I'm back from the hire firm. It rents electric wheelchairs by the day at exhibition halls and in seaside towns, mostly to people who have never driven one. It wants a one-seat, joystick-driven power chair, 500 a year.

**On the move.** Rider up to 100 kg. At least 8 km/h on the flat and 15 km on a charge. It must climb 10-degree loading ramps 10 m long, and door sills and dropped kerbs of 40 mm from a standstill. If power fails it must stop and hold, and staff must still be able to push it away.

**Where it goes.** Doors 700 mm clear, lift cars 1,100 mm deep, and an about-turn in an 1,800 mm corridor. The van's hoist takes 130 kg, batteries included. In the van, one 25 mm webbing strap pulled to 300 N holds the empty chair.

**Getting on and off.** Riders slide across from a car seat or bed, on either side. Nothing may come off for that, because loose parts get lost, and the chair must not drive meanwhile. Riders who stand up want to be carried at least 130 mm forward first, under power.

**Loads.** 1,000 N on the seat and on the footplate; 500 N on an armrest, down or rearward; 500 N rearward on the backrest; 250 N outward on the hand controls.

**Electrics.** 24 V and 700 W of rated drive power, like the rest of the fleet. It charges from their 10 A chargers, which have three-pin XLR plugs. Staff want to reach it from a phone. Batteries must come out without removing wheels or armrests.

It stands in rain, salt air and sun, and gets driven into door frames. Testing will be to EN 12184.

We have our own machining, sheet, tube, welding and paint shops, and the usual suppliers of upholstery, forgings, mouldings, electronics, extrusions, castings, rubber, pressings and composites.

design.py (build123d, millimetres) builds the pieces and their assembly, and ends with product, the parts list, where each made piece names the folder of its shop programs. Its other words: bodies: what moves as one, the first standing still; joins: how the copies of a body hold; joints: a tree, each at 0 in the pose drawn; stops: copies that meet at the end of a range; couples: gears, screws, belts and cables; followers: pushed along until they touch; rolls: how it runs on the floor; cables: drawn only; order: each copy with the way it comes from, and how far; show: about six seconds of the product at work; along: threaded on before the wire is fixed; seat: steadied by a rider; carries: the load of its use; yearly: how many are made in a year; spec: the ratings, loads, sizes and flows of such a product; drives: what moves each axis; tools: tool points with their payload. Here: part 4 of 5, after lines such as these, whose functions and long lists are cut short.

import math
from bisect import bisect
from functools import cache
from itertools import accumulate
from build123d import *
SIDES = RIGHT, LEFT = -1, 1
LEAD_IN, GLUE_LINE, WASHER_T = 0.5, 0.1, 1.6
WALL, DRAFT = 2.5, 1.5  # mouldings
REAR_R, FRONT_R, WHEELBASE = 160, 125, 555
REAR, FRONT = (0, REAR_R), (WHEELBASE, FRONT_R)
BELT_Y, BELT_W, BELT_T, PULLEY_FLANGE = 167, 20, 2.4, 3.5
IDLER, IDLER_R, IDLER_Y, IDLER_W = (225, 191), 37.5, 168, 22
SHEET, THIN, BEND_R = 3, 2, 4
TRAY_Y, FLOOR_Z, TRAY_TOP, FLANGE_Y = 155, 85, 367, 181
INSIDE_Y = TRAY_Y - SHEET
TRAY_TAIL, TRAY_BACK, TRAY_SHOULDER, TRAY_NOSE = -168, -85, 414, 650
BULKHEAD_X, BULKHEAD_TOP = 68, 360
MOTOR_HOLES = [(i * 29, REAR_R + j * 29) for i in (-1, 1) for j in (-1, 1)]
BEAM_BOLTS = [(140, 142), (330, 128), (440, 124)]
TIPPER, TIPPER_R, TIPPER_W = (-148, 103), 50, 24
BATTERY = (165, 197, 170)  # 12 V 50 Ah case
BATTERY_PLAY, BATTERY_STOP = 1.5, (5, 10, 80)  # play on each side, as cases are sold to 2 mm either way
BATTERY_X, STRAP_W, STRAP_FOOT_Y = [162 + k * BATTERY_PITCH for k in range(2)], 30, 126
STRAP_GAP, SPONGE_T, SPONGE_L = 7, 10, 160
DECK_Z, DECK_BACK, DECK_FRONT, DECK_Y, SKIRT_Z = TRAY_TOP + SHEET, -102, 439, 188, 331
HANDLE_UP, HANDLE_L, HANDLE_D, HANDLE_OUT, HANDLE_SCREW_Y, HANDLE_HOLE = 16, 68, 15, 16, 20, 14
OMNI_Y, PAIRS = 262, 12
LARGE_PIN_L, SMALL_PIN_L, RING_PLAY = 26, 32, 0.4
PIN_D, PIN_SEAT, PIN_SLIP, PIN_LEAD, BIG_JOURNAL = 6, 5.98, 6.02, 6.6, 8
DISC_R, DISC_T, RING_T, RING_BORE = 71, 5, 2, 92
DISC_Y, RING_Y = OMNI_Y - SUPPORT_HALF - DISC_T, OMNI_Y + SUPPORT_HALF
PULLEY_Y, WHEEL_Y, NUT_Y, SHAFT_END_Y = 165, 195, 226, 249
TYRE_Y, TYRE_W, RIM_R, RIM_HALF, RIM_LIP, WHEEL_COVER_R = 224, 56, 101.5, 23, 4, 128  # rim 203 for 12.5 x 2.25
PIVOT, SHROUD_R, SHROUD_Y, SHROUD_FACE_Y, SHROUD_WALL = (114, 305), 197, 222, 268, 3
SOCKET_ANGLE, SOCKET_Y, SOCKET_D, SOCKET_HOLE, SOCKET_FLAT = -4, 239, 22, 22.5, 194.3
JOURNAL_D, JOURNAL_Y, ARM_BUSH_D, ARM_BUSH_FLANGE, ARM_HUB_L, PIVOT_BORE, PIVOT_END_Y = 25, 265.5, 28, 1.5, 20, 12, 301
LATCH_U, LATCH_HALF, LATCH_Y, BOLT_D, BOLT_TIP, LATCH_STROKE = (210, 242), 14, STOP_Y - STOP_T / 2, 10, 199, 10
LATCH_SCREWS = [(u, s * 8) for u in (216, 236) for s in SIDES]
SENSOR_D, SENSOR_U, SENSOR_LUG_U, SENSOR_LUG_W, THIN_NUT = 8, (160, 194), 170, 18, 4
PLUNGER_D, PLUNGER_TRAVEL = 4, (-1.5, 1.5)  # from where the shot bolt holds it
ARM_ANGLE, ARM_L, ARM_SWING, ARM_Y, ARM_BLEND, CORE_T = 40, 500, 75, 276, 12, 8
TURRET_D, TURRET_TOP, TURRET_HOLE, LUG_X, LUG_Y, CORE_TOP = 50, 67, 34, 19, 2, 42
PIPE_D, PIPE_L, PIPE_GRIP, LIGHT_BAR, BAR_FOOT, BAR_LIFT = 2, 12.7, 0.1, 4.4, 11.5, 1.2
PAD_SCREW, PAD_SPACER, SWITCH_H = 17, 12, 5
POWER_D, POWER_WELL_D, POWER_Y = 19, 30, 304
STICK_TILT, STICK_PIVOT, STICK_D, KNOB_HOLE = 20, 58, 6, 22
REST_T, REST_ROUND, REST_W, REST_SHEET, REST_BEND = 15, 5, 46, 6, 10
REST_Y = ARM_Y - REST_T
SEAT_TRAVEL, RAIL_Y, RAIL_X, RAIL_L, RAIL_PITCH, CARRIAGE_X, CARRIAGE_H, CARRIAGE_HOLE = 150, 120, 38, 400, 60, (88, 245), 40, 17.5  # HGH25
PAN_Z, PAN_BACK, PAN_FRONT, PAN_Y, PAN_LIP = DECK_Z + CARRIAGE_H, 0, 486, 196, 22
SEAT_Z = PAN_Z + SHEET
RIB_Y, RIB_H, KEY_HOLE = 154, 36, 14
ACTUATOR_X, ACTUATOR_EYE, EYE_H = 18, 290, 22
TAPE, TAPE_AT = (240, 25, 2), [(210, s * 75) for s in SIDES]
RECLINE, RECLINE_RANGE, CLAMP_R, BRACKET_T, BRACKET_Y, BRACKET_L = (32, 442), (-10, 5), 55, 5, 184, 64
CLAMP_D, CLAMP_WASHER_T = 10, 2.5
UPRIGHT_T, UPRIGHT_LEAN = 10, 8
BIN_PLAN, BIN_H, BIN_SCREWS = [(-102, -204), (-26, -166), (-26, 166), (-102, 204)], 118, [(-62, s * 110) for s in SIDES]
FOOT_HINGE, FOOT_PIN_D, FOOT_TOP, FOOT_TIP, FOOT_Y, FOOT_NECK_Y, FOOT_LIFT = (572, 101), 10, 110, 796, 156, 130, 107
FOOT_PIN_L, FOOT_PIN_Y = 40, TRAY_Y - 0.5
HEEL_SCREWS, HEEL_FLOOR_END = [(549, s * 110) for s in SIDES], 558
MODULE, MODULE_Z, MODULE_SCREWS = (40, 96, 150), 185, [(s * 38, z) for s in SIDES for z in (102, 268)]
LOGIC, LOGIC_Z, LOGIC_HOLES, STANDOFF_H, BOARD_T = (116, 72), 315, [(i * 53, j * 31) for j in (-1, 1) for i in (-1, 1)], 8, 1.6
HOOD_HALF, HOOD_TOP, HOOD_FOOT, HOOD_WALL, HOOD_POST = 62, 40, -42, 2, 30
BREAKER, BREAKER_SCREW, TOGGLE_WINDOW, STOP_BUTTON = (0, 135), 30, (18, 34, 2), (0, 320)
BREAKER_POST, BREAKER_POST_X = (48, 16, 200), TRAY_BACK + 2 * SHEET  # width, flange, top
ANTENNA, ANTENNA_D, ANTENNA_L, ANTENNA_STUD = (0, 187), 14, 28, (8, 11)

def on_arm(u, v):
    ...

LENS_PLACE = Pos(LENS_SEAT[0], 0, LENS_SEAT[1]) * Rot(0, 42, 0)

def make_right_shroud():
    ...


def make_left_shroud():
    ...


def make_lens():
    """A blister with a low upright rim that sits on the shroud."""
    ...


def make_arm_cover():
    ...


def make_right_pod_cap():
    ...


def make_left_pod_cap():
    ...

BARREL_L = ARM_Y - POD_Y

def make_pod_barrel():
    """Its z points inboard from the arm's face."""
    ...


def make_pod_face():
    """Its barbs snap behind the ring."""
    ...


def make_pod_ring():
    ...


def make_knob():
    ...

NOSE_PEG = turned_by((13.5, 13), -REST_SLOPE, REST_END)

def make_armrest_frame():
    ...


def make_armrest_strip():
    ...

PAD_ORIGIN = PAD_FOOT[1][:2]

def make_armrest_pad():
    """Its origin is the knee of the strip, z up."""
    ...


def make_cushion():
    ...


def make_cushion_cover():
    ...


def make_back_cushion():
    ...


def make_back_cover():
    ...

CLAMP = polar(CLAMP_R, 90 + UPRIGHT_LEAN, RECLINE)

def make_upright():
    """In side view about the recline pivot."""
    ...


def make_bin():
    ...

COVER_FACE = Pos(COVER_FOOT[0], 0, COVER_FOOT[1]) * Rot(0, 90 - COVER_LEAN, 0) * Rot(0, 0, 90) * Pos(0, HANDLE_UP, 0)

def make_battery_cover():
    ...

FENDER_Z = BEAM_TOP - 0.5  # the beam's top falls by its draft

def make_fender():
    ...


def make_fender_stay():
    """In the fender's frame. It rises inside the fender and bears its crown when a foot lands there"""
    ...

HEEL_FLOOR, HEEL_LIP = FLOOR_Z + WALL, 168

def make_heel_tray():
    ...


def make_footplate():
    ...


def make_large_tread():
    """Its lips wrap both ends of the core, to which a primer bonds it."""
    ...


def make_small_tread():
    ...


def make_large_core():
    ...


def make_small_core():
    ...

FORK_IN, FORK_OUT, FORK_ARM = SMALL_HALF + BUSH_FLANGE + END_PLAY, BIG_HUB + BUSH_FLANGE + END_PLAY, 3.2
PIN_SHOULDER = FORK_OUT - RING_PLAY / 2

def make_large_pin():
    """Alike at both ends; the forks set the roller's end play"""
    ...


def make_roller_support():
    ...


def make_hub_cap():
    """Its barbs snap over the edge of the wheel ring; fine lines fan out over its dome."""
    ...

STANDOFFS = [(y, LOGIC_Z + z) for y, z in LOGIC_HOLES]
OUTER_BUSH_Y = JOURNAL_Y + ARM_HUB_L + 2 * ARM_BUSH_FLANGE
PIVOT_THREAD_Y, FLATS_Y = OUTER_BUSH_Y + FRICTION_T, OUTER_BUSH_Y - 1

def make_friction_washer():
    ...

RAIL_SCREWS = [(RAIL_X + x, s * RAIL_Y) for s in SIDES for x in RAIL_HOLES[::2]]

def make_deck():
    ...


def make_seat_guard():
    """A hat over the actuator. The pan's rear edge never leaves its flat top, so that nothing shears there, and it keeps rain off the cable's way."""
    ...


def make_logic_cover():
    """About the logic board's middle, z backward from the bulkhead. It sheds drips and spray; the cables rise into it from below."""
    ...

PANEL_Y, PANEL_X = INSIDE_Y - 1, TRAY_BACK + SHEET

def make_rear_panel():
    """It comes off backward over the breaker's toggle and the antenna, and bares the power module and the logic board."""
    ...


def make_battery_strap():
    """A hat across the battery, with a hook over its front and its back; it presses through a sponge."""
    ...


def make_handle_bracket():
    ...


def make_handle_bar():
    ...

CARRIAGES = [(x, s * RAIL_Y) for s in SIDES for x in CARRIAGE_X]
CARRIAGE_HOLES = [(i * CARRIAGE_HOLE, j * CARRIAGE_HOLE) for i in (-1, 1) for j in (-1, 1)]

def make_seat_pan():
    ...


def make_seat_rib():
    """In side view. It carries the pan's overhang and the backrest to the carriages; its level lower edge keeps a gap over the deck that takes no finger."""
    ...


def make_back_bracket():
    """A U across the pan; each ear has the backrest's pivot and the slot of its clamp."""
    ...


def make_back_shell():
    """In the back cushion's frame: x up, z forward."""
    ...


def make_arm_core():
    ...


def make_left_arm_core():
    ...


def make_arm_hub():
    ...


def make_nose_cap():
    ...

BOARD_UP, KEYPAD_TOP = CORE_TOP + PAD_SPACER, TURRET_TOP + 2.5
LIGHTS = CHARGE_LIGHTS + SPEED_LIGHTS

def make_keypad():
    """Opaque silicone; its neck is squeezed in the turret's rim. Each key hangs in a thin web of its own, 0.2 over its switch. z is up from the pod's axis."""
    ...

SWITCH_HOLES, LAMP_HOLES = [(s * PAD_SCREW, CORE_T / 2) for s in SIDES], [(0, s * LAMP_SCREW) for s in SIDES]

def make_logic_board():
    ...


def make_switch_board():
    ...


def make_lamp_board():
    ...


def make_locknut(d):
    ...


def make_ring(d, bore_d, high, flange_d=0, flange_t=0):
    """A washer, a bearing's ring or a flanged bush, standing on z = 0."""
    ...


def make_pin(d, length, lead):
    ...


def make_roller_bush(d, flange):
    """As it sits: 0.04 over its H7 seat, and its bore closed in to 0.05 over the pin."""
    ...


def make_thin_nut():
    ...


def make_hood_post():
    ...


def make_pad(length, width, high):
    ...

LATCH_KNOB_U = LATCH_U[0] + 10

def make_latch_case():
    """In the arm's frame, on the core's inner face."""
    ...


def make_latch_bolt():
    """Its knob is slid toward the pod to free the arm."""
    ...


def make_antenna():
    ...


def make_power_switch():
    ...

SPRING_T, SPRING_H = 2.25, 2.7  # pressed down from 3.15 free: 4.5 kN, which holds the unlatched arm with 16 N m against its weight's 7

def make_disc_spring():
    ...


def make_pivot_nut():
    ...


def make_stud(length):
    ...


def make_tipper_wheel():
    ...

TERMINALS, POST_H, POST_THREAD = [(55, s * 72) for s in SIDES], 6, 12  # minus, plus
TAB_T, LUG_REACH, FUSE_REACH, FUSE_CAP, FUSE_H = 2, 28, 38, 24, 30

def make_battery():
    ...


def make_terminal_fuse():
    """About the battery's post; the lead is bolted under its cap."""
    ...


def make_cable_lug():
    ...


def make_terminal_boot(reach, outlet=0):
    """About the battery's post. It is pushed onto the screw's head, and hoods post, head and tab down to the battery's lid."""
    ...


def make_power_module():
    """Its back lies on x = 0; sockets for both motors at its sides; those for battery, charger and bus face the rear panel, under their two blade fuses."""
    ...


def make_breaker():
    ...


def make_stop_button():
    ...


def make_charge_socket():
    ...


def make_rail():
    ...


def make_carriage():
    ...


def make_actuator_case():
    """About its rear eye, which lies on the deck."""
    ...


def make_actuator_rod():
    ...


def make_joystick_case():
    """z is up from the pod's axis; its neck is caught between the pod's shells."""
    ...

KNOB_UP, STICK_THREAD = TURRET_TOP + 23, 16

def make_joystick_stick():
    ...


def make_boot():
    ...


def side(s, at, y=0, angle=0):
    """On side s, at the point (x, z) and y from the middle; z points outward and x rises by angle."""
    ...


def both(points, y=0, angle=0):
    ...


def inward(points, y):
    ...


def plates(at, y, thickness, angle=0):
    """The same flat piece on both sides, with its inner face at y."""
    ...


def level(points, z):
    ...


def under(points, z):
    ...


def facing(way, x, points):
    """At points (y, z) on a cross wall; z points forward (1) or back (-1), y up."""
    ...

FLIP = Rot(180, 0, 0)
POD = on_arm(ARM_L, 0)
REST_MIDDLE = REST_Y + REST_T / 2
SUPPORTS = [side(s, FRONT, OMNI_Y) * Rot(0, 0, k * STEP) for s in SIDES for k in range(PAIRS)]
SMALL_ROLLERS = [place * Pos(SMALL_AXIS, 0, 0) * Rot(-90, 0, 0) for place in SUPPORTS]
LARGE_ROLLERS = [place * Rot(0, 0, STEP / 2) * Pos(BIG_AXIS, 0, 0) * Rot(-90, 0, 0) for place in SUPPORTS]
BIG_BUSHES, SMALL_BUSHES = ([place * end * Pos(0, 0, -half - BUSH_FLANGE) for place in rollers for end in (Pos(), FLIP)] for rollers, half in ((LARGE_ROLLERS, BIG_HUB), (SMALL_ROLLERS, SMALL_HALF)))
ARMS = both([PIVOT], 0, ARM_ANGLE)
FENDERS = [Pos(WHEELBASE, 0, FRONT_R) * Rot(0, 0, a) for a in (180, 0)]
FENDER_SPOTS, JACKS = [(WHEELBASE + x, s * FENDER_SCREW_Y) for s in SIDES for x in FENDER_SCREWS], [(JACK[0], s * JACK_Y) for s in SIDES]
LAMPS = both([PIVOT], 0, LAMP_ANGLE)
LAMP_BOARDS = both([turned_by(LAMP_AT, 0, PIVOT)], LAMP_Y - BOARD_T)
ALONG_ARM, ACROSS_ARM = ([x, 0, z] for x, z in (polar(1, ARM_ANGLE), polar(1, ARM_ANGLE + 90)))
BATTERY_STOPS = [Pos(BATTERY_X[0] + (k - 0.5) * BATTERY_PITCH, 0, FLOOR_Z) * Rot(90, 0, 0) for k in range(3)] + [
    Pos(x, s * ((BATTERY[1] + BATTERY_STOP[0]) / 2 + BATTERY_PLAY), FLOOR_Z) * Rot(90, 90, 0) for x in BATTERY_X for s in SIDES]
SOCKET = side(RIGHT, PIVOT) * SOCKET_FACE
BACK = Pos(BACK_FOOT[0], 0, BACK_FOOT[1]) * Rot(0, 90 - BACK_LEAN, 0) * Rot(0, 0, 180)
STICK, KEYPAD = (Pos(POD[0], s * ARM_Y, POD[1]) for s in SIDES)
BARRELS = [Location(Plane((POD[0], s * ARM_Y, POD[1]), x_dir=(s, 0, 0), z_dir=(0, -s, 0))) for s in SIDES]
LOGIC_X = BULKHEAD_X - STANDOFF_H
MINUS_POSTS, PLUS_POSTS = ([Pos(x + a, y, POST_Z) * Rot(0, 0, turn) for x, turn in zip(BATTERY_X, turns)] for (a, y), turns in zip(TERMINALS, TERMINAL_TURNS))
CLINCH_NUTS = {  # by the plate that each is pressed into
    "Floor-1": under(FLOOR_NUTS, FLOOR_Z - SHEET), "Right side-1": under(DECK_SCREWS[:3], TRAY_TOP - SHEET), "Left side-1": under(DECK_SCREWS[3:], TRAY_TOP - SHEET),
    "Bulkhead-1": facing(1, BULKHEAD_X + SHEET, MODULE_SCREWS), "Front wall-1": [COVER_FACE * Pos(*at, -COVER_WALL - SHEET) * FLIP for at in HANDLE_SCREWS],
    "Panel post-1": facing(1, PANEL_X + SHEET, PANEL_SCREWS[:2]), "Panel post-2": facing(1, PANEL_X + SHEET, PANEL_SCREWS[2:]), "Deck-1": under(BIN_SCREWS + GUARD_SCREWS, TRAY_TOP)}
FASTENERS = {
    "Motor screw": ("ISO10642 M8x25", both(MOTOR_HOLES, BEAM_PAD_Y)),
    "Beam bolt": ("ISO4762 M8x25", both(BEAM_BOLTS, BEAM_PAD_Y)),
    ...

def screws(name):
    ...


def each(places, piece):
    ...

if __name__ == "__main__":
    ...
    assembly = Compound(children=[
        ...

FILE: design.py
        *each(SUPPORTS, make_roller_support()),  # Roller support
        *each(LARGE_ROLLERS, make_large_core()),  # Large roller core
        *each(LARGE_ROLLERS, make_large_tread()),  # Large roller tread
        *each(SMALL_ROLLERS, make_small_core()),  # Small roller core
        *each(SMALL_ROLLERS, make_small_tread()),  # Small roller tread
        *each(SMALL_BUSHES, make_roller_bush(PIN_D, 12)),  # Roller bush
        *each(BIG_BUSHES, make_roller_bush(BIG_JOURNAL, 15)),  # Large roller bush
        *each([place * Pos(0, 0, PIN_SHOULDER - FORK_OUT) for place in LARGE_ROLLERS], make_large_pin()),  # Large roller pin
        *each([place * Pos(0, 0, -SMALL_PIN_L / 2) for place in SMALL_ROLLERS], make_pin(PIN_D, SMALL_PIN_L, 0.6)),  # Small roller pin
        *screws("Support screw"),  # Support screw
        *screws("Hub screw"),  # Hub screw
        *each(both([FRONT], RING_Y + RING_T), make_hub_cap()),  # Hub cap
        *each(FENDERS, make_fender_stay()),  # Fender stay
        *each(FENDERS, make_fender()),  # Fender
        *each(level(FENDER_SPOTS, FENDER_Z + SHEET + WALL), make_ring(10, 5.3, 1)),  # Fender washer
        *screws("Fender screw"),  # Fender screw
        *each(both([TIPPER], TRAY_Y), make_ring(14, 8.1, TIPPER_W + 2)),  # Tipper sleeve
        *each(both([TIPPER], TRAY_Y), make_tipper_wheel()),  # Tipper wheel
        *screws("Tipper bolt"),  # Tipper bolt
        *each(inward([TIPPER], INSIDE_Y), make_locknut(8)),  # Tipper nut
        *each(level([(x, 0) for x in BATTERY_X], FLOOR_Z), make_battery()),  # Battery
        *each(level([(x, 0) for x in BATTERY_X], FLOOR_Z), make_battery_strap()),  # Battery strap
        *each(level([(x, 0) for x in BATTERY_X], FLOOR_Z + BATTERY[2] + STRAP_GAP - SPONGE_T), make_pad(STRAP_W, SPONGE_L, SPONGE_T)),  # Strap sponge
        *screws("Strap screw"),  # Strap screw
        *each(PLUS_POSTS, make_terminal_fuse()),  # Terminal fuse
        *each(MINUS_POSTS, make_cable_lug()),  # Cable lug
        *screws("Terminal screw"),  # Terminal screw
        *each(PLUS_POSTS, make_terminal_boot(FUSE_REACH - FUSE_CAP)),  # Plus boot
        *each(MINUS_POSTS, make_terminal_boot(LUG_REACH + 3, 8)),  # Minus boot
        Pos(BULKHEAD_X, 0, MODULE_Z) * make_power_module(),  # Power module-1
        *screws("Module screw"),  # Module screw
        *each(facing(-1, BULKHEAD_X + SHEET, STANDOFFS), make_ring(4.2, 3, STANDOFF_H + SHEET)),  # Standoff
        facing(-1, LOGIC_X, [(0, LOGIC_Z)])[0] * make_logic_board(),  # Logic board-1
        *screws("Board screw"),  # Board screw
        *each(facing(-1, LOGIC_X - BOARD_T, STANDOFFS[2:]), make_hood_post()),  # Logic cover post
        facing(-1, BULKHEAD_X, [(0, LOGIC_Z)])[0] * make_logic_cover(),  # Logic cover-1
        *screws("Logic cover screw"),  # Logic cover screw
        Pos() * make_rear_panel(),  # Rear panel-1
        *screws("Panel screw"),  # Panel screw
        Pos(BREAKER_POST_X + SHEET, *BREAKER) * make_breaker(),  # Breaker-1
        *screws("Breaker screw"),  # Breaker screw
        facing(-1, BREAKER_POST_X, [ANTENNA])[0] * make_antenna(),  # Antenna-1
        facing(1, BREAKER_POST_X + SHEET, [ANTENNA])[0] * make_thin_nut(),  # Antenna nut-1
        facing(-1, TRAY_BACK, [STOP_BUTTON])[0] * make_stop_button(),  # Stop button-1
        *each(facing(1, PANEL_X, [STOP_BUTTON]) + [SOCKET * Pos(0, 0, -SHROUD_WALL) * FLIP], make_ring(28, SOCKET_D, 5)),  # Ring nut
        Pos() * make_battery_cover(),  # Battery cover-1
        COVER_FACE * make_handle_bracket(),  # Handle bracket-1
        COVER_FACE * Pos(-HANDLE_L / 2, 0, HANDLE_OUT) * Rot(0, 90, 0) * make_handle_bar(),  # Handle bar-1
        *screws("Handle screw"),  # Handle screw
        *screws("Bar screw"),  # Bar screw
        Pos() * make_heel_tray(),  # Heel tray-1
        *each(level(HEEL_SCREWS, HEEL_FLOOR), make_ring(12, 6.4, WASHER_T)),  # Heel washer
        *screws("Heel screw"),  # Heel screw
        Pos() * make_footplate(),  # Footplate-1
        *each(inward([FOOT_HINGE], FOOT_PIN_Y), make_pin(FOOT_PIN_D, FOOT_PIN_L, 1)),  # Hinge pin
        Pos() * make_deck(),  # Deck-1
        *screws("Deck screw"),  # Deck screw
        *each(level([(RAIL_X, s * RAIL_Y) for s in SIDES], DECK_Z), make_rail()),  # Rail
        *screws("Rail screw"),  # Rail screw
        *each(under(RAIL_SCREWS, TRAY_TOP), make_locknut(6)),  # Rail nut
        *each(level(CARRIAGES, DECK_Z), make_carriage()),  # Carriage
        Pos(ACTUATOR_X, 0, DECK_Z) * make_actuator_case(),  # Actuator case-1
        Pos(ACTUATOR_X, 0, DECK_Z) * make_actuator_rod(),  # Actuator rod-1
        *screws("Actuator bolt"),  # Actuator bolt
        *screws("Rod bolt"),  # Rod bolt
        Pos(ACTUATOR_X, 0, TRAY_TOP) * FLIP * make_locknut(8),  # Actuator nut-1
        Pos(0, 0, DECK_Z) * make_seat_guard(),  # Seat guard-1
        *screws("Guard screw"),  # Guard screw
        Pos() * make_seat_pan(),  # Seat pan-1
        *each(plates((0, PAN_Z), RIB_Y, SHEET), make_seat_rib()),  # Seat rib
        *screws("Carriage screw"),  # Carriage screw
        Pos() * make_back_bracket(),  # Back bracket-1
        Pos(0, 0, SEAT_Z) * make_cushion(),  # Cushion-1
        Pos(0, 0, SEAT_Z) * make_cushion_cover(),  # Cushion cover-1
        *each(level(TAPE_AT, SEAT_Z), make_pad(*TAPE)),  # Cushion tape
        *each(plates(RECLINE, BRACKET_Y, UPRIGHT_T), make_upright()),  # Upright
        *screws("Recline bolt"),  # Recline bolt
        *each(inward([RECLINE], BRACKET_Y - BRACKET_T), make_locknut(8)),  # Recline nut
        *screws("Clamp bolt"),  # Clamp bolt
        *each(inward([CLAMP], BRACKET_Y - BRACKET_T), make_ring(30, 10.5, CLAMP_WASHER_T)),  # Clamp washer
        *each(inward([CLAMP], BRACKET_Y - BRACKET_T - CLAMP_WASHER_T), make_locknut(CLAMP_D)),  # Clamp nut
        BACK * make_back_shell(),  # Back shell-1
        *screws("Back screw"),  # Back screw
        BACK * make_back_cushion(),  # Back cushion-1
        BACK * make_back_cover(),  # Back cover-1
        Pos(0, 0, DECK_Z) * make_bin(),  # Bin-1
        *each(level(BIN_SCREWS, DECK_Z + WALL), make_ring(12, 6.4, WASHER_T)),  # Bin washer
        *screws("Bin screw"),  # Bin screw
        side(RIGHT, PIVOT) * make_right_shroud(),  # Right shroud-1
        side(LEFT, PIVOT) * make_left_shroud(),  # Left shroud-1
        *screws("Shroud screw"),  # Shroud screw
        *each([place * LENS_PLACE * Pos(0, 0, GLUE_LINE) for place in LAMPS], make_lens()),  # Lens
        *each(LAMP_BOARDS, make_lamp_board()),  # Lamp board
        *screws("Lamp screw"),  # Lamp screw
        SOCKET * make_charge_socket(),  # Charge socket-1
        *each(ARMS, make_arm_hub()),  # Arm hub
        *each([p for s in SIDES for p in (side(s, PIVOT, JOURNAL_Y), side(s, PIVOT, OUTER_BUSH_Y) * FLIP)], make_ring(ARM_BUSH_D, JOURNAL_D + 0.08, 11, 35, ARM_BUSH_FLANGE)),  # Arm bush
        *each(both([PIVOT], OUTER_BUSH_Y), make_friction_washer()),  # Friction washer
        *each(both([PIVOT], PIVOT_THREAD_Y), make_disc_spring()),  # Disc spring
        *each(both([PIVOT], PIVOT_THREAD_Y + SPRING_H), make_pivot_nut()),  # Pivot nut
        side(RIGHT, PIVOT, ARM_Y, ARM_ANGLE) * make_arm_core(),  # Arm core-1
        side(LEFT, PIVOT, ARM_Y, ARM_ANGLE) * make_left_arm_core(),  # Left arm core-1
        *each(ARMS, make_latch_case()),  # Latch case
        *each(ARMS, make_latch_bolt()),  # Latch bolt
        *screws("Latch screw"),  # Latch screw
        *screws("Arm hub screw"),  # Arm hub screw
        *each(ARMS, make_arm_cover()),  # Arm cover
        *screws("Arm cover screw"),  # Arm cover screw
        side(RIGHT, PIVOT, 0, ARM_ANGLE) * make_right_pod_cap(),  # Right pod cap-1
        side(LEFT, PIVOT, 0, ARM_ANGLE) * make_left_pod_cap(),  # Left pod cap-1
        side(LEFT, POD, POWER_Y) * make_power_switch(),  # Power switch-1
        side(LEFT, POD, POWER_Y - WALL) * FLIP * make_ring(24, POWER_D, 4),  # Power switch nut-1
        *screws("Neck screw"),  # Neck screw
        *each(BARRELS, make_pod_barrel()),  # Pod barrel
        *screws("Pod screw"),  # Pod screw
        *each([place * Pos(0, 0, BARREL_L) for place in BARRELS], make_pod_face()),  # Pod face
        *each([place * Pos(0, 0, BARREL_L) for place in BARRELS], make_pod_ring()),  # Pod ring
        STICK * make_joystick_case(),  # Joystick case-1
        STICK * make_joystick_stick(),  # Joystick stick-1
        STICK * Pos(0, 0, TURRET_TOP + 3) * make_boot(),  # Boot-1
        STICK * Pos(0, 0, KNOB_UP) * make_knob(),  # Knob-1
        KEYPAD * make_keypad(),  # Keypad-1
        *each([KEYPAD * Pos(*at, KEYPAD_TOP - PIPE_L) for at in LIGHTS], make_pin(PIPE_D, PIPE_L, 0.1)),  # Light pipe
        KEYPAD * Pos(0, 0, BOARD_UP) * make_switch_board(),  # Switch board-1
        *each([KEYPAD * Pos(*at, CORE_TOP) for at in SWITCH_HOLES], make_ring(6, 3.2, PAD_SPACER)),  # Board spacer
        *screws("Switch board screw"),  # Switch board screw
        *each(plates(PIVOT, REST_Y, REST_T), make_armrest_frame()),  # Armrest frame
        *screws("Armrest screw"),  # Armrest screw
        *each([side(RIGHT, PIVOT, -s * REST_MIDDLE) for s in SIDES], make_armrest_strip()),  # Armrest strip
        *screws("Strip screw"),  # Strip screw
        *each(level([(PAD_ORIGIN[0], s * REST_MIDDLE) for s in SIDES], PAD_ORIGIN[1]), make_armrest_pad()),  # Armrest pad
        *each([p for s in SIDES for p in (side(s, NOSE_PEG, ARM_Y), side(s, NOSE_PEG, REST_Y) * FLIP)], make_nose_cap()),  # Nose cap
        *each(both([NOSE_PEG], REST_MIDDLE + 15), make_stud(30)),  # Nose stud
    ])


# ---------------------------------------------------------------- The product

def made(name, material, finish, **more):
    return {name: {"folder": name.lower().replace(" ", "_"), "material": material, "finish": finish, **more}}


def thread(male, d, pitch, start, end):
    return {"male": male, "d": d, "pitch": pitch, "from": list(start), "to": list(end)}


def bought(name, what, material=None, finish=None, grams=None, **more):
    return {name: {"bought": what, **{k: v for k, v in (("material", material), ("finish", finish), ("grams", grams)) if v}, **more}}


STEEL, ALLOY, SHEET_ALLOY = "mild steel S235", "aluminium 6061-T6", "aluminium 5052-H32"
CAST = "aluminium A356"  # solution treated and aged to T6 by the foundry
BLACK, WHITE, GREY, BLACK_PAINT, WHITE_PAINT = "#232325 plastic", "#ededf0 plastic", "#b4b4b8 plastic", "#1e1e20 paint", "#ededf0 paint"
MOTOR = "wheelchair DC gear motor 24 V 350 W 27:1 with spring-applied brake, release lever and Hall encoder"  # sold in a right and a left hand
ACTUATOR = f"linear actuator 24 V 750 N {SEAT_TRAVEL} mm, self-locking, with limit switches and a signal contact that closes only with the rod fully in"
JOYSTICK = "two-axis Hall joystick 5 V, two opposed channels an axis, with centring spring and ribbed boot"

LATCH = f"spring bolt {BOLT_D} mm, stroke {LATCH_STROKE}, 12 N, with side knob"
ARM_SWITCH = "plunger switch M8x1, normally open, 24 V 0.1 A, IP67, stroke 3, closes after 0.5, 2 N, with lead"
GUIDE, IDLER_UNIT, TIPPER_UNIT = "linear guide HGH25, rail 400", "flanged belt idler 75 x 21 on two sealed bearings", "anti-tip wheel 100 x 24 with bearing sleeve"

pieces = {}
for name, material, finish in [
        ("Floor", STEEL, BLACK_PAINT), ("Right side", STEEL, BLACK_PAINT), ("Left side", STEEL, BLACK_PAINT),
        ("Bulkhead", STEEL, BLACK_PAINT), ("Front wall", STEEL, BLACK_PAINT), ("Heel wall", STEEL, BLACK_PAINT), ("Axle block", STEEL, BLACK_PAINT), ("Panel post", STEEL, BLACK_PAINT), ("Cross tube", STEEL, BLACK_PAINT),
        ("Pivot pin", "stainless steel 304", BLACK_PAINT), ("Stop plate", STEEL, BLACK_PAINT), ("Stop pin", "structural steel S355", BLACK_PAINT), ("Latch keeper", "structural steel S355", BLACK_PAINT),
        ("Switch lug", STEEL, BLACK_PAINT), ("Battery stop", STEEL, BLACK_PAINT), ("Breaker post", STEEL, BLACK_PAINT),
        ("Seat guard", SHEET_ALLOY, BLACK_PAINT), ("Logic cover", "PC-ABS", BLACK), ("Idler arm", STEEL, "zinc steel"), ("Fender stay", "structural steel S355", BLACK_PAINT),
        ("Deck", SHEET_ALLOY, "#2a2a2b paint"), ("Rear panel", SHEET_ALLOY, BLACK_PAINT), ("Battery strap", STEEL, "zinc steel"),
        ("Seat pan", STEEL, BLACK_PAINT), ("Seat rib", STEEL, BLACK_PAINT), ("Back bracket", STEEL, BLACK_PAINT),
        ("Right beam", CAST, BLACK_PAINT), ("Left beam", CAST, BLACK_PAINT), ("Right beam lid", SHEET_ALLOY, BLACK_PAINT), ("Left beam lid", SHEET_ALLOY, BLACK_PAINT),
        ("Rear pulley", "steel C45", "zinc steel"), ("Wheel hub", "steel C45", "zinc steel"), ("Rear rim", CAST, BLACK_PAINT), ("Wheel cover", "ASA", GREY),
        ("Front axle", "alloy steel 42CrMo4", "zinc steel"), ("Bearing spacer", "stainless steel 304", "stainless steel"), ("Friction washer", "stainless steel 304", "stainless steel"),
        ("Front hub", ALLOY, "#232325 aluminium"), ("Wheel disc", STEEL, "zinc steel"), ("Wheel ring", STEEL, "zinc steel"), ("Roller support", "aluminium A380", "aluminium"),
        ("Large roller pin", "stainless steel 303", "stainless steel"), ("Large roller core", "aluminium A380", "#232325 paint"), ("Large roller tread", "TPU", "black rubber"), ("Small roller core", "PA6-GF30", BLACK), ("Small roller tread", "TPU", "black rubber"),
        ("Hub cap", "ASA", "#3a3a3c plastic"), ("Fender", "PP", "#2c2c2e plastic"), ("Battery cover", "ASA", "#3c3c40 plastic"),
        ("Handle bracket", "stainless steel 304", "stainless steel"), ("Handle bar", "stainless steel 303", "stainless steel"),
        ("Heel tray", "ASA", "#2c2c2e plastic"), ("Footplate", CAST, "#2c2c2e paint"),
        ("Cushion", "foam", "dark grey foam"), ("Back cushion", "foam", "dark grey foam"),
        ("Cushion cover", "fabric", "#222220 fabric"), ("Back cover", "fabric", "#333333 fabric"),
        ("Upright", ALLOY, "#d4d4d8 paint"), ("Back shell", SHEET_ALLOY, BLACK_PAINT), ("Bin", "PP", "#1a1a1a plastic"),
        ("Right shroud", "ASA", GREY), ("Left shroud", "ASA", GREY), ("Lens", "PC", "#c0202c plastic"),
        ("Arm hub", ALLOY, "aluminium"), ("Arm core", CAST, BLACK_PAINT), ("Left arm core", CAST, BLACK_PAINT), ("Arm cover", "ASA", WHITE), ("Right pod cap", "PC-ABS", "#39393c plastic"), ("Left pod cap", "PC-ABS", "#39393c plastic"),
        ("Pod barrel", "PC-ABS", "#39393c plastic"), ("Pod face", "PC-ABS", BLACK), ("Pod ring", ALLOY, "polished aluminium"), ("Knob", "acetal (POM)", "#4a4a4d plastic"), ("Keypad", "silicone", "#6a6a6e rubber"),
        ("Armrest frame", ALLOY, WHITE_PAINT), ("Armrest strip", SHEET_ALLOY, WHITE_PAINT), ("Armrest pad", "foam", "#262628 rubber"), ("Nose cap", ALLOY, WHITE_PAINT),
        ("Logic board", "FR4", "green"), ("Switch board", "FR4", "green"), ("Lamp board", "FR4", "green")]:
    pieces |= made(name, material, finish)
for name, (size, places) in FASTENERS.items():
    pieces |= bought(name, size)
for name, size in [("Beam nut", "ISO7040 M8"), ("Jack screw", "ISO4026 M8x35"), ("Jack nut", "ISO4035 M8"), ("Hinge pin", "ISO2338 10x40"), ("Tipper nut", "ISO7040 M8"), ("Actuator nut", "ISO7040 M8"), ("Recline nut", "ISO7040 M8"), ("Rail nut", "ISO7040 M6"),
                   ("Wheel nut", "ISO7040 M16"), ("Axle nut", "ISO7040 M16"), ("Clamp nut", "ISO7040 M10"), ("Wheel washer", "ISO7089 M16"), ("Axle washer", "ISO7089 M16"),
                   ("Heel washer", "ISO7089 M6"), ("Bin washer", "ISO7089 M6"), ("Fender washer", "ISO7089 M5"), ("Clinch nut", "CLINCH M6"),
                   ("Standoff", "STANDOFF M3x11"), ("Nose stud", "ROD M6x30"),
                   ("Bearing inner ring", "BEARING 6003"), ("Bearing outer ring", "BEARING 6003")]:
    pieces |= bought(name, size)
for name in ("Lid screw", "Fender screw", "Fender washer", "Jack screw", "Jack nut", "Armrest screw", "Arm cover screw", "Neck screw"):
    pieces[name]["finish"] = "blackened steel"
for hand, s in (("Right", 1), ("Left", -1)):
    pieces |= bought(f"{hand} gearmotor", MOTOR, "aluminium", BLACK_PAINT, 6400,
                     threads=[thread(False, 8, 1.25, (x, s * (z - REAR_R), INSIDE_Y), (x, s * (z - REAR_R), INSIDE_Y - 20)) for x, z in MOTOR_HOLES])
pieces |= (
    bought("Gearmotor shaft", MOTOR, "steel", "steel", 600, threads=[thread(True, 16, 2, (0, 0, NUT_Y), (0, 0, SHAFT_END_Y)), thread(False, 6, 1, (0, 0, SHAFT_END_Y), (0, 0, SHAFT_END_Y - 16))])
    | bought("Key", "parallel key DIN 6885 A 6 x 6 x 56", "steel", "steel", 15)
    | bought("Belt", "toothed belt HTD 1344-8M-20 with carbon cords, for a pull of 2600 N", "rubber", "black rubber", 150)
    | bought("Small roller pin", f"hardened stainless pin with one knurled end, 6 x {SMALL_PIN_L}", "stainless steel 420", "stainless steel", 6.9)
    | bought("Axle shim", "shim washer DIN 988 17 x 24 x 1", "steel", "steel", 1.8) | bought("Clamp washer", "large washer ISO 7093 M10, 10.5 x 30 x 2.5", "steel", "zinc steel", 12)
    | bought("Latch case", LATCH, "aluminium", BLACK_PAINT, 75, threads=[thread(False, 5, 0.8, (*at, ARM_Y), (*at, ARM_Y - 11)) for at in LATCH_SCREWS])
    | bought("Latch bolt", LATCH, "stainless steel", "stainless steel", 25)
    | bought("Arm switch", ARM_SWITCH, "stainless steel", "stainless steel", 12, threads=[thread(True, SENSOR_D, 1, *[(u, 0, LATCH_Y) for u in SENSOR_U])])
    | bought("Switch plunger", ARM_SWITCH, "stainless steel", "stainless steel", 1.5)
    | bought("Switch nut", "thin nut M8x1", "brass", "nickel", 3, threads=[thread(False, SENSOR_D, 1, (0, 0, 0), (0, 0, THIN_NUT))])
    | bought("Antenna", "stub antenna 2.4 GHz on an M8x1 stud, IP67, with 400 mm of coax and a U.FL plug", "PC", BLACK, 12, threads=[thread(True, ANTENNA_STUD[0], 1, (0, 0, 0), (0, 0, -ANTENNA_STUD[1]))])
    | bought("Antenna nut", "thin nut M8x1", "brass", "nickel", 3, threads=[thread(False, ANTENNA_STUD[0], 1, (0, 0, 0), (0, 0, THIN_NUT))])
    | bought("Light pipe", f"clear round light pipe {PIPE_D} x {PIPE_L}", "PC", "clear", 0.05)
    | bought("Plus boot", "push-on insulating boot for an M6 battery terminal with a fuse holder", "rubber", "red rubber", 5)
    | bought("Minus boot", "push-on insulating boot for an M6 battery terminal with a cable lug", "rubber", "black rubber", 7)
    | bought("Strap sponge", f"self-adhesive EPDM sponge strip {STRAP_W} x {SPONGE_T}", "foam", "black rubber", 7)  # drawn free: the strap squeezes it by 30%
    | bought("Cushion tape", f"hook-and-loop tape {TAPE[1]} wide, both halves self-adhesive", "fabric", "black fabric", 5)
    | bought("Idler sleeve", IDLER_UNIT, "steel", "steel", 22) | bought("Idler wheel", IDLER_UNIT, "aluminium", "aluminium", 150)
    | bought("Tyre", "solid PU tyre 12.5 x 2.25 (57-203)", "rubber", "black rubber", 1300)
    | bought("Tipper sleeve", TIPPER_UNIT, "steel", "steel", 22) | bought("Tipper wheel", TIPPER_UNIT, "PA6", BLACK, 140)
    | bought("Roller bush", "flanged polymer plain bearing 6 x 8 x 6", "acetal (POM)", "dark grey plastic", 0.3) | bought("Large roller bush", "flanged polymer plain bearing 8 x 10 x 6", "acetal (POM)", "dark grey plastic", 0.4)
    | bought("Arm bush", "flanged plain bearing 25 x 28 x 11, acetal on a steel back, 140 MPa", "acetal (POM)", "dark grey plastic", 12)
    | bought("Disc spring", "disc spring washer DIN 2093 A40, 40 x 20.4 x 2.25, 3.15 free", "spring steel", "blackened steel", 16)
    | bought("Pivot nut", "shaft nut KM4 M20x1 with thread-locking patch", "steel", "zinc steel", 20, threads=[thread(False, 20, 1, (0, 0, 0), (0, 0, 6))])
    | bought("Harness grommet", "rubber grommet 30 for a 34 hole", "rubber", "black rubber", 5) | bought("Grommet", "rubber grommet 12 for a 16 hole", "rubber", "black rubber", 2)
    | bought("Sealing grommet", "split sealing grommet for a 4 mm cable and a 16 hole", "rubber", "black rubber", 2)
    | bought("Cable bush", "split snap-in strain-relief bush for a 4 mm cable and a 16 hole", "PA6", BLACK, 2) | bought("Cable clip", "nylon P-clip for a 4 mm cable", "PA6", BLACK, 0.4)
    | bought("Cable coupling", "M8 in-line plug and socket, 8 pins, keyed, IP67", "PA6", BLACK, 14) | bought("Coupling clip", "nylon P-clip for 10 mm", "PA6", BLACK, 0.8)
    | bought("Board spacer", f"nylon spacer tube 6 x 3.2 x {PAD_SPACER}", "PA6", "white plastic", 0.3)
    | bought("Logic cover post", f"hexagon spacer M3 x {HOOD_POST}, male and female", "brass", "nickel", 6, threads=[thread(True, 3, 0.5, (0, 0, 0), (0, 0, -6)), thread(False, 3, 0.5, (0, 0, HOOD_POST), (0, 0, HOOD_POST - 8))])
    | bought("Power switch", "latching push-button switch 19 mm, 24 V 3 A, IP67, with leads", "stainless steel", "stainless steel", 22, threads=[thread(True, POWER_D, 1, (0, 0, 0), (0, 0, -14))])
    | bought("Power switch nut", "panel ring nut M19x1", "brass", "nickel", 5, threads=[thread(False, POWER_D, 1, (0, 0, 0), (0, 0, 4))])
    | bought("Battery", "sealed lead AGM battery 12 V 50 Ah, 197 x 165 x 170", "ABS", "dark grey plastic", 14500,
             threads=[thread(False, 6, 1, (*at, BATTERY[2] + POST_H), (*at, BATTERY[2] + POST_H - POST_THREAD)) for at in TERMINALS])
    | bought("Terminal fuse", "battery terminal fuse 100 A 58 V DC with holder and cap", "copper", "red plastic", 70) | bought("Cable lug", "crimped cable lug 16 mm2 M6", "copper", "tin", 9)
    | bought("Power module", "wheelchair motor controller 24 V 2 x 90 A with main relay, brake outputs, CAN bus, and blade fuses of 15 A for the charger and 5 A for the bus", "aluminium", BLACK_PAINT, 1100)
    | bought("Breaker", "circuit breaker switch 32 V DC 70 A", "PA6", BLACK, 110, threads=[thread(False, 4, 0.7, (0, 0, s * BREAKER_SCREW), (10, 0, s * BREAKER_SCREW)) for s in SIDES])
    | bought("Stop button", "emergency stop button 22 mm, normally closed, 24 V 3 A", "PA6", "red plastic", 45, threads=[thread(True, SOCKET_D, 1, (0, 0, 0), (0, 0, -16))])
    | bought("Charge socket", "XLR charging socket, 3 pins, 24 V 12 A", "zinc", "chrome", 45, threads=[thread(True, SOCKET_D, 1, (0, 0, 0), (0, 0, -12))])
    | bought("Ring nut", "panel ring nut M22x1", "brass", "nickel", 8, threads=[thread(False, SOCKET_D, 1, (0, 0, 0), (0, 0, 5))])
    | bought("Rail", GUIDE, "steel", "steel", 1280)
    | bought("Carriage", GUIDE, "steel", "steel", 510, threads=[thread(False, 6, 1, (*at, CARRIAGE_H), (*at, CARRIAGE_H - 9)) for at in CARRIAGE_HOLES])
    | bought("Actuator case", ACTUATOR, "aluminium", BLACK_PAINT, 900) | bought("Actuator rod", ACTUATOR, "stainless steel", "stainless steel", 250, threads=[thread(False, 8, 1.25, *[(ACTUATOR_EYE - ACTUATOR_X, 0, CARRIAGE_H - z) for z in (0, EYE_H)])])
    | bought("Joystick case", JOYSTICK, "PA6", BLACK, 40)
    | bought("Joystick stick", JOYSTICK, "stainless steel", "stainless steel", 15, threads=[thread(True, STICK_D, 1, (0, 0, KNOB_UP), (0, 0, KNOB_UP + STICK_THREAD))])
    | bought("Boot", JOYSTICK, "rubber", "black rubber", 6))

HAND = {RIGHT: "right", LEFT: "left"}
UP, DOWN, AHEAD, BEHIND = [0, 0, 1], [0, 0, -1], [1, 0, 0], [-1, 0, 0]


def every(name, count=None):
    return [f"{name}-{k + 1}" for k in range(count or len(FASTENERS[name][1]))]


def of(s, name, count=None):
    """The copies of a piece on one side."""
    count = count or (len(FASTENERS[name][1]) // 2 if name in FASTENERS else 1)
    return every(name, 2 * count)[count * (s > 0):][:count]


def one(s, name):
    return of(s, name)[0]


def handed(s, name):
    return f"{HAND[s].title()} {name}-1"


def way(place, local=(0, 0, 1)):
    return [round(v, 6) for v in (place * Pos(*local)).position - place.position]


def times(length, direction):
    return [round(length * v, 6) for v in direction]


def put(copies, direction=None, travel=60, **more):
    return {"put": [copies] if isinstance(copies, str) else copies, **({"from": direction, "travel": travel} if direction else {}), **more}


def drive_in(name, s=None, travel=60):
    """Each screw goes in along its own axis."""
    places, steps = dict(zip(every(name), FASTENERS[name][1])), {}
    for copy in of(s, name) if s else places:
        steps.setdefault(tuple(way(places[copy])), []).append(copy)
    return [put(copies, list(direction), travel) for direction, copies in steps.items()]


def group(name, steps, direction=None, travel=60, **more):
    return [{"group": name, "steps": steps}, put("@" + name, direction, travel, **more)]


def hinge(name, on, at, axis=(0, 1, 0), **more):
    return {"name": name, "type": "hinge", "on": on, "moves": name, "at": list(at), "axis": list(axis), **more}


def spot(s, at, y):
    return [at[0], s * y, at[1]]


bodies = {"base": ["Floor-1"]}
joints, joins, couples, followers, drives, stops = [], [], [], [], [], []

# Frame and seat pan are MIG welded in jigs, then powder coated
joins += [[name, handed(s, "side"), "weld"] for s in SIDES for name in ("Floor-1", "Bulkhead-1", "Front wall-1", "Heel wall-1", "Cross tube-1", one(s, "Axle block"), one(s, "Panel post"))]
joins += [[name, "Floor-1", "weld"] for name in ("Bulkhead-1", "Front wall-1", "Heel wall-1", *every("Axle block", 2))] + [[name, "Heel wall-1", "weld"] for name in every("Axle block", 2)]
joins += [[name, "Floor-1", "weld"] for name in ("Breaker post-1", *every("Battery stop", len(BATTERY_STOPS)))]  # the stops at their ends, clear of the batteries
joins += [[name, "Seat pan-1", "weld"] for name in ("Back bracket-1", *every("Seat rib", 2))]
CLINCHED = [plate for plate, places in CLINCH_NUTS.items() for _ in places]
joins += [[nut, plate, "press"] for nut, plate in zip(every("Clinch nut", len(CLINCHED)), CLINCHED)] + [[name, "Bulkhead-1", "press"] for name in every("Standoff", 4)]
joins += [[name, "Cross tube-1", "snap"] for name in every("Cable bush", 2)] + [["Back cushion-1", "Back shell-1", "glue"]]
joins += [["Cushion cover-1", "Cushion-1", "glue"], ["Back cover-1", "Back cushion-1", "glue"]]
joins += [[tape, host, "glue"] for tape in every("Cushion tape", 2) for host in ("Seat pan-1", "Cushion-1")]
joins += [[sponge, strap, "glue"] for sponge, strap in zip(every("Strap sponge", 2), every("Battery strap", 2))]
TERMINAL_SETS = list(zip(every("Cable lug", 2) + every("Terminal fuse", 2), every("Terminal screw"), every("Minus boot", 2) + every("Plus boot", 2)))
PIPES = every("Light pipe", len(LIGHTS))
joins += [[boot, screw, "press"] for _, screw, boot in TERMINAL_SETS] + [[pipe, "Keypad-1", "press"] for pipe in PIPES]
CORES = {RIGHT: "Arm core-1", LEFT: "Left arm core-1"}


def clinched(plate):
    """A plate's nuts are pressed in while it is loose."""
    return [put(plate), put([nut for nut, host in zip(every("Clinch nut", len(CLINCHED)), CLINCHED) if host == plate], way(CLINCH_NUTS[plate][0]), 20)]


def roller(size, n):
    """Copies of one roller: core, tread and two bushes."""
    bush = "Roller bush" if size == "Small" else "Large roller bush"
    return [f"{size} roller core-{n}", f"{size} roller tread-{n}", f"{bush}-{2 * n - 1}", f"{bush}-{2 * n}"]


def roller_steps(size, n, axis):
    core, skin, near, far = roller(size, n)
    return [put(core), put(skin, axis, 40),  # the tread is shot round the core, not pushed on
            put(near, [-v for v in axis], 25), put(far, axis, 25)]


def omni_wheel(s):
    """Two half rings are threaded up roller by roller and pushed together; the disc and the ring then clamp their feet."""
    halves = []
    for first in (0, PAIRS // 2):
        steps = []
        for k in range(first, first + PAIRS // 2):
            n = k + 1 + PAIRS * (s > 0)
            support, large, small = SUPPORTS[n - 1], LARGE_ROLLERS[n - 1], SMALL_ROLLERS[n - 1]
            fork = [put(f"Roller support-{n}"), *group(f"small roller {n}", roller_steps("Small", n, way(small)), way(support, (1, 0, 0)), 30), put(f"Small roller pin-{n}", way(small), 40)]
            steps += group(f"fork {n}", fork, way(LARGE_ROLLERS[n - 2]) if k > first else None, 40)
            steps += [put(f"Large roller pin-{n}", way(large), 30), *group(f"large roller {n}", roller_steps("Large", n, way(large)), way(large), 45)]
        halves += group(f"{HAND[s]} half ring {first}", steps, way(LARGE_ROLLERS[PAIRS // 2 - 1 + PAIRS * (s > 0)]) if first else None, 60)
    return halves + [put(one(s, "Wheel disc"), [0, -s, 0], 30), put(one(s, "Wheel ring"), [0, s, 0], 30), *drive_in("Support screw", s)]


for s in SIDES:
    hand = HAND[s]
    rear, front, idler, tipper, arm, latch, plunger = (f"{hand} {name}" for name in ("rear wheel", "front wheel", "idler", "anti-tip wheel", "arm", "latch", "arm switch"))
    bodies[rear] = [one(s, name) for name in ("Gearmotor shaft", "Key", "Rear pulley", "Wheel hub", "Rear rim", "Tyre", "Wheel washer", "Wheel nut", "Wheel cover", "Wheel cover screw")] + of(s, "Rim screw")
    bodies[front] = [one(s, name) for name in ("Front hub", "Wheel disc", "Wheel ring", "Hub cap")] + of(s, "Bearing outer ring", 2) + of(s, "Support screw") + of(s, "Hub screw") + [
        copy for name in ("Roller support", "Large roller pin", "Small roller pin") for copy in of(s, name, PAIRS)]
    bodies[idler], bodies[tipper], bodies[latch], bodies[plunger] = ([one(s, name)] for name in ("Idler wheel", "Tipper wheel", "Latch bolt", "Switch plunger"))
    bodies[arm] = [CORES[s]] + [one(s, name) for name in ("Arm hub", "Arm cover", "Latch case", "Cable coupling", "Coupling clip", "Pod barrel", "Pod face", "Pod ring", "Armrest frame",
                                                          "Armrest strip", "Armrest pad", "Nose stud")] + [
        handed(s, "pod cap"), *of(s, "Arm bush", 2), *of(s, "Nose cap", 2), *of(s, "Cable clip", 4)[:2], *of(s, "Clip screw")[:3]] + [
        copy for name in ("Arm hub screw", "Latch screw", "Arm cover screw", "Neck screw", "Pod screw", "Armrest screw", "Strip screw") for copy in of(s, name)]
    joints += [hinge(rear, "base", spot(s, REAR, TYRE_Y)), hinge(front, "base", spot(s, FRONT, OMNI_Y)), hinge(idler, "base", spot(s, IDLER, BELT_Y + BELT_W / 2)),
               hinge(tipper, "base", spot(s, TIPPER, TRAY_Y + TIPPER_W / 2)),
               hinge(arm, "base", spot(s, PIVOT, ARM_Y), (0, -1, 0), range=[0, ARM_SWING], after={latch: LATCH_STROKE}, holds_by=[one(s, "Friction washer"), of(s, "Arm bush", 2)[1]]),
               {"name": latch, "type": "slide", "on": arm, "moves": latch, "at": spot(s, on_arm(LATCH_KNOB_U, 0), LATCH_Y), "axis": ALONG_ARM,
                "range": [0, LATCH_STROKE], "holds_by": "hand"},  # the unit's own spring shoots the bolt; 500 N backward on the armrest put 870 N on it
               {"name": plunger, "type": "slide", "on": "base", "moves": plunger, "at": spot(s, on_arm(SENSOR_U[1], 0), LATCH_Y), "axis": ALONG_ARM, "range": list(PLUNGER_TRAVEL)}]
    followers += [{"joint": plunger, "between": [one(s, "Switch plunger"), one(s, "Latch bolt")], "toward": 1}]
    stops += [{"joint": plunger, "at": at, "between": [one(s, "Switch plunger"), one(s, "Arm switch")]} for at in PLUNGER_TRAVEL]
    stops += [{"joint": arm, "at": at, "between": [CORES[s], one(s, "Stop pin")]} for at in (0, ARM_SWING)]
    stops += [{"joint": latch, "at": at, "between": [one(s, "Latch bolt"), one(s, "Latch case")]} for at in (0, LATCH_STROKE)]
    couples += [{"follows": front, "drive": rear, "between": [one(s, "Front hub"), one(s, "Rear pulley")], "belt": one(s, "Belt")},
                {"follows": idler, "drive": rear, "between": [one(s, "Idler wheel"), one(s, "Rear pulley")], "belt": one(s, "Belt"), "crossed": True}]
    drives += [{"joint": rear, "by": [handed(s, "gearmotor"), one(s, "Gearmotor shaft")], "rated": 23, "peak": 90, "speed": 882, "brake": True}]
    joins += [[one(s, "Pivot pin"), "Cross tube-1", "weld"], [one(s, "Stop plate"), one(s, "Pivot pin"), "weld"], [one(s, "Stop pin"), one(s, "Stop plate"), "weld"],  # the pin on both faces
              [one(s, "Latch keeper"), one(s, "Stop plate"), "weld"], [one(s, "Switch lug"), one(s, "Latch keeper"), "weld"],
              [one(s, "Hinge pin"), one(s, "Axle block"), "press"], [one(s, "Cable coupling"), one(s, "Coupling clip"), "clamp"],
              [one(s, "Tyre"), one(s, "Rear rim"), "press"],  # stretched over the rim's lip into its bed
              [one(s, "Tyre"), one(s, "Rear rim"), "glue"],  # polyurethane adhesive in the bed: 90 N m ask 0.04 MPa of it
              [one(s, "Hub cap"), one(s, "Wheel ring"), "snap"], [one(s, "Pod face"), one(s, "Pod ring"), "snap"],
              [one(s, "Lens"), handed(s, "shroud"), "glue"], [one(s, "Pod ring"), one(s, "Pod barrel"), "glue"], [one(s, "Armrest pad"), one(s, "Armrest strip"), "glue"]]  # elastic polyurethane
    joins += [[copy, one(s, "Front hub"), "press"] for copy in of(s, "Bearing outer ring", 2)] + [[copy, one(s, "Arm hub"), "press"] for copy in of(s, "Arm bush", 2)]
    for k in range(PAIRS):
        n = k + 1 + PAIRS * (s > 0)
        joins += [[f"{size} roller pin-{n}", f"Roller support-{n}", "press"] for size in ("Large", "Small")]
        for size, place in (("Large", LARGE_ROLLERS[n - 1]), ("Small", SMALL_ROLLERS[n - 1])):
            name = f"{hand} {size.lower()} roller {k + 1}"
            bodies[name] = core, skin, *bushes = roller(size, n)
            joints += [hinge(name, front, [round(v, 4) for v in place.position], way(place))]
            joins += [[skin, core, "overmould"]] + [[bush, core, "press"] for bush in bushes]

bodies["right arm"] += ["Joystick case-1", "Boot-1"]
bodies["left arm"] += ["Keypad-1", *PIPES, "Switch board-1", "Power switch-1", "Power switch nut-1", *every("Board spacer", 2), *every("Switch board screw")]
bodies |= {"seat": ["Seat pan-1", *every("Seat rib", 2), "Back bracket-1", "Cushion-1", "Cushion cover-1", *every("Cushion tape", 2), "Actuator rod-1", "Rod bolt-1", *every("Carriage", 4), *every("Carriage screw"), *every("Recline bolt"), *every("Recline nut", 2)],
           "backrest": ["Back shell-1", "Back cushion-1", "Back cover-1", *every("Upright", 2), *every("Back screw"), *every("Clamp bolt"), *every("Clamp washer", 2), *every("Clamp nut", 2)],
           "footplate": ["Footplate-1"], "joystick": ["Joystick stick-1", "Knob-1"]}
joints += [{"name": "seat", "type": "slide", "on": "base", "moves": "seat", "at": [CARRIAGE_X[0], 0, PAN_Z], "axis": AHEAD, "range": [0, SEAT_TRAVEL]},
           hinge("backrest", "seat", spot(0, RECLINE, 0), range=list(RECLINE_RANGE), holds_by=["Clamp washer-1", "Back bracket-1"]),
           hinge("footplate", "base", spot(0, FOOT_HINGE, 0), (0, -1, 0), range=[0, FOOT_LIFT], holds_by="hand"),  # folded up, it leans past centre on the heel tray
           {"name": "joystick", "type": "ball", "on": "right arm", "moves": "joystick", "at": [POD[0], -ARM_Y, POD[1] + STICK_PIVOT], "axis": UP,
            "range": {"tilt": [-STICK_TILT, STICK_TILT], "lean": [-STICK_TILT, STICK_TILT]}, "holds_by": "hand", "flexes": "Boot-1"}]  # its own spring centres it, and the boot only follows
stops += [{"joint": "seat", "at": at, "between": ["Actuator rod-1", "Actuator case-1"]} for at in (0, SEAT_TRAVEL)]
stops += [{"joint": "backrest", "at": at, "between": ["Clamp bolt-1", "Back bracket-1"]} for at in RECLINE_RANGE]
stops += [{"joint": "footplate", "at": 0, "between": ["Footplate-1", "Axle block-1"]}, {"joint": "footplate", "at": FOOT_LIFT, "between": ["Footplate-1", "Heel tray-1"]}]
drives += [{"joint": "seat", "by": ["Actuator case-1", "Actuator rod-1"], "rated": 750, "peak": 1000, "speed": 20, "brake": True}]  # the brake is its self-locking screw

# Order of assembly
FACE = way(COVER_FACE)
order = [*clinched("Floor-1"), put(every("Battery stop", len(BATTERY_STOPS)), UP, 30),
         *[step for s in SIDES for step in group(f"{HAND[s]} side", clinched(handed(s, "side")), [0, s, 0])],
         *group("bulkhead", [*clinched("Bulkhead-1"), put(every("Standoff", 4), AHEAD, 15)], UP, 300), *group("front wall", clinched("Front wall-1"), way(COVER_FACE, (0, 1, 0)), 300),
         put("Heel wall-1", UP, 150), put(every("Axle block", 2), UP, 150), put("Cross tube-1", [0, -1, 0], 400), put("Breaker post-1", UP, 150)]
for s in SIDES:
    order += [*group(f"{HAND[s]} post", clinched(one(s, "Panel post")), BEHIND), *[put(one(s, name), [0, s, 0]) for name in ("Pivot pin", "Stop plate", "Stop pin")],
              put(one(s, "Latch keeper"), [0, -s, 0], 30), put(one(s, "Switch lug"), times(-1, ACROSS_ARM), 30)]
order += [put(every("Harness grommet", 2), AHEAD, 20), put("Antenna-1", BEHIND, 30), put("Antenna nut-1", AHEAD, 30)]
for s in SIDES:
    front_nut, rear_nut = of(s, "Switch nut", 2)
    switch = [put([one(s, "Arm switch"), one(s, "Switch plunger")]), put(front_nut, ALONG_ARM, 30)]
    order += [*group(f"{HAND[s]} switch", switch, path=[times(15, ALONG_ARM), times(-30, ACROSS_ARM)]), put(rear_nut, path=[times(-12, ALONG_ARM), times(-30, ACROSS_ARM)]),
              put(of(s, "Grommet"), [0, s, 0], 20), put(of(s, "Cable clip", 4)[2:], [0, -s, 0], 20), put(of(s, "Clip screw")[3:], [0, -s, 0], 20),
              put([handed(s, "gearmotor"), one(s, "Gearmotor shaft")], path=[[0, -s * 104, 0], [0, 0, 320]]), put(one(s, "Key"), AHEAD, 30), put(one(s, "Front axle"), [0, -s, 0], 150)]
order += [put("Footplate-1", UP, 130), *[put(one(s, "Hinge pin"), [0, s, 0]) for s in SIDES],
          put("Battery cover-1", path=[[15, 0, 0], [0, 0, 6], [200, 0, 0]]), put("Handle bracket-1", FACE), *drive_in("Handle screw"), put("Handle bar-1", FACE), *drive_in("Bar screw", travel=15),
          put("Power module-1", path=[[-15, 0, 0], [0, 0, 300]]), *drive_in("Module screw"), put("Breaker-1", path=[[28, 0, 0], [0, 0, 300]]), *drive_in("Breaker screw"),
          put("Logic board-1", BEHIND, 150), *drive_in("Board screw"), put(every("Logic cover post", 2), BEHIND)]
for s in SIDES:
    out, inside = [0, s, 0], [0, -s, 0]
    (near_in, far_in), (near_out, far_out), (near_washer, far_washer), (near_shim, far_shim) = (of(s, name, 2) for name in ("Bearing inner ring", "Bearing outer ring", "Axle washer", "Axle shim"))
    nuts = of(s, "Beam nut", len(BEAM_BOLTS))
    tensioner = [put(one(s, "Idler arm")), put([one(s, "Idler sleeve"), one(s, "Idler wheel")], inside), *drive_in("Idler bolt", s)]
    wheel = [put(one(s, "Rear rim")), put(one(s, "Tyre"), out), put(one(s, "Wheel hub"), inside), *drive_in("Rim screw", s)]
    order += [put(handed(s, "beam"), out, 140), *drive_in("Motor screw", s), *drive_in("Beam bolt", s), put(nuts[:2], path=[[0, -s * 20, 0], [0, 0, 300]]), put(nuts[2], path=[[0, -s * 20, 0], [-100, 0, 0], [0, 0, 300]]),
              put(one(s, "Rear pulley"), out, 100), put(near_washer, out, 130), put(near_shim, out, 130),
              put(one(s, "Belt"), in_place="wound"),  # an endless belt: it is hung on the rear pulley, and the hub's open grooves slide into it
              *group(f"{HAND[s]} hub", [put(one(s, "Front hub")), put([near_in, near_out], inside, 20), put(one(s, "Bearing spacer"), out, 100), put([far_in, far_out], out, 20)], out, 130),
              put(far_shim, out, 40), put(far_washer, out, 40), put(one(s, "Axle nut"), out, 40),
              *group(f"{HAND[s]} tensioner", tensioner, path=[[0, 0, 4], [0, s * 60, 0]]), *drive_in("Idler arm screw", s), put(one(s, "Jack screw"), UP), put(one(s, "Jack nut"), UP),
              put(handed(s, "beam lid"), out, 110), *drive_in("Lid screw", s),
              put([one(s, "Tipper sleeve"), one(s, "Tipper wheel")], out), *drive_in("Tipper bolt", s), put(one(s, "Tipper nut"), inside, 20),
              *group(f"{HAND[s]} tyred rim", wheel, out, 120), put(one(s, "Wheel washer"), out), put(one(s, "Wheel nut"), out), put(one(s, "Wheel cover"), out), *drive_in("Wheel cover screw", s),
              *group(f"{HAND[s]} omni wheel", omni_wheel(s), out), *drive_in("Hub screw", s), put(one(s, "Hub cap"), out, 30),
              put(one(s, "Fender stay"), UP, 150), put(one(s, "Fender"), UP, 150), put(of(s, "Fender washer", 2), UP, 150), *drive_in("Fender screw", s)]
order += [put("Heel tray-1", UP, 130), put(every("Heel washer", 2), UP, 130), *drive_in("Heel screw")]
# While the tray is open and empty, each pod lead is drawn from the cross tube out through its pivot, coupling first
for s in SIDES:
    out, inside = [0, s, 0], [0, -s, 0]
    lamp = [put(handed(s, "shroud")), put(one(s, "Lamp board"), inside), *drive_in("Lamp screw", s), put(one(s, "Lens"), way(LAMPS[s > 0] * LENS_PLACE), 40)]
    if s == RIGHT:
        lamp += [put("Charge socket-1", way(SOCKET), 40), put("Ring nut-2", way(SOCKET * FLIP), 30)]
        controls = [put(handed(s, "pod cap"), out), *group("joystick", [put(["Joystick case-1", "Joystick stick-1", "Boot-1"]), put("Knob-1", UP)], inside)]
    else:
        controls = [put(every("Board spacer", 2), UP), put("Switch board-1", UP), *drive_in("Switch board screw"), *group("keypad", [put("Keypad-1"), put(PIPES, UP, 20)], UP, 30),
                    *group("switch cap", [put(handed(s, "pod cap")), put("Power switch-1", out), put("Power switch nut-1", inside)], out)]
    outer_nose, inner_nose = of(s, "Nose cap", 2)
    near_bush, far_bush = of(s, "Arm bush", 2)
    clip_screws = of(s, "Clip screw")
    rest = [put(one(s, "Armrest frame")), put(one(s, "Armrest strip"), UP), *drive_in("Strip screw", s), put(one(s, "Armrest pad"), UP), put(one(s, "Nose stud"), out), put(outer_nose, out), put(inner_nose, inside)]
    arm = [put(CORES[s]), put(one(s, "Arm hub"), inside), *drive_in("Arm hub screw", s), put(near_bush, inside), put(far_bush, out),
           put([one(s, "Latch case"), one(s, "Latch bolt")], inside), *drive_in("Latch screw", s), put(of(s, "Cable clip", 4)[:2], out), put(clip_screws[:2], out), *controls, *drive_in("Neck screw", s),
           put(one(s, "Pod barrel"), inside), *drive_in("Pod screw", s), put(one(s, "Pod ring"), inside), put(one(s, "Pod face"), inside),
           *group(f"{HAND[s]} armrest", rest, inside), *drive_in("Armrest screw", s)]
    coupling = [put(one(s, "Cable coupling")), put(one(s, "Coupling clip"), ALONG_ARM)]
    order += [*group(f"{HAND[s]} shroud", lamp, out, 100), *drive_in("Shroud screw", s), *group(f"{HAND[s]} arm set", arm, out),
              *[put(one(s, name), out) for name in ("Friction washer", "Disc spring", "Pivot nut")], *group(f"{HAND[s]} coupling", coupling, out), put(clip_screws[2], out),
              put(one(s, "Arm cover"), out), *drive_in("Arm cover screw", s), put(one(s, "Cable bush"), BEHIND, 12)]
order += [put("Battery-1", path=[[0, 0, BATTERY_STOP[1] + 2], [60, 0, 0], [0, 0, 300]]), put("Battery-2", UP, 300)]
for k, lift, shift in ((1, 20, 60), (2, 30, -20)):
    order += group(f"strap {k}", [put(f"Battery strap-{k}"), put(f"Strap sponge-{k}", DOWN, 40)], path=[[0, 0, lift], [shift, 0, 0], [0, 0, 300]])
# With the breaker off, each post is bolted and booted before the next; the power module's minus lead comes last
order += [*drive_in("Strap screw"), *[put(copy, UP, 150) for terminal in TERMINAL_SETS[2:] + TERMINAL_SETS[:2] for copy in terminal]]
# Deck, seat and backrest are one unit: six screws and a plug free it, and bare the batteries
seat = [*clinched("Deck-1"), put("Sealing grommet-1", UP, 20), put(every("Rail", 2), UP), *drive_in("Rail screw"), put(every("Rail nut", len(RAIL_SCREWS)), DOWN),
        put(["Carriage-1", "Carriage-3"], BEHIND, 110), put(["Carriage-2", "Carriage-4"], AHEAD, 250),
        put(["Actuator case-1", "Actuator rod-1"], UP), *drive_in("Actuator bolt"), put("Actuator nut-1", DOWN), put("Bin-1", UP, 150), put(every("Bin washer", 2), UP, 150), *drive_in("Bin screw"),
        put("Seat guard-1", UP), *drive_in("Guard screw"),
        *group("seat frame", [put("Seat pan-1"), put("Back bracket-1", UP), put(every("Seat rib", 2), DOWN)], UP, 300), *drive_in("Carriage screw"), *drive_in("Rod bolt"),
        *group("backrest", [put("Back shell-1"), put("Back cushion-1", way(BACK)), put("Back cover-1", way(BACK), 90), *[put(one(s, "Upright"), [0, s, 0]) for s in SIDES], *drive_in("Back screw")], UP, 300),
        *drive_in("Recline bolt"), *drive_in("Clamp bolt"), *[put(one(s, name), [0, -s, 0], 20) for s in SIDES for name in ("Recline nut", "Clamp washer", "Clamp nut")]]
order += [*group("seat unit", seat, UP, 450), *drive_in("Deck screw"), put(every("Cushion tape", 2), UP),
          *group("cushion", [put("Cushion-1"), put("Cushion cover-1", UP, 90)], UP, 300)]
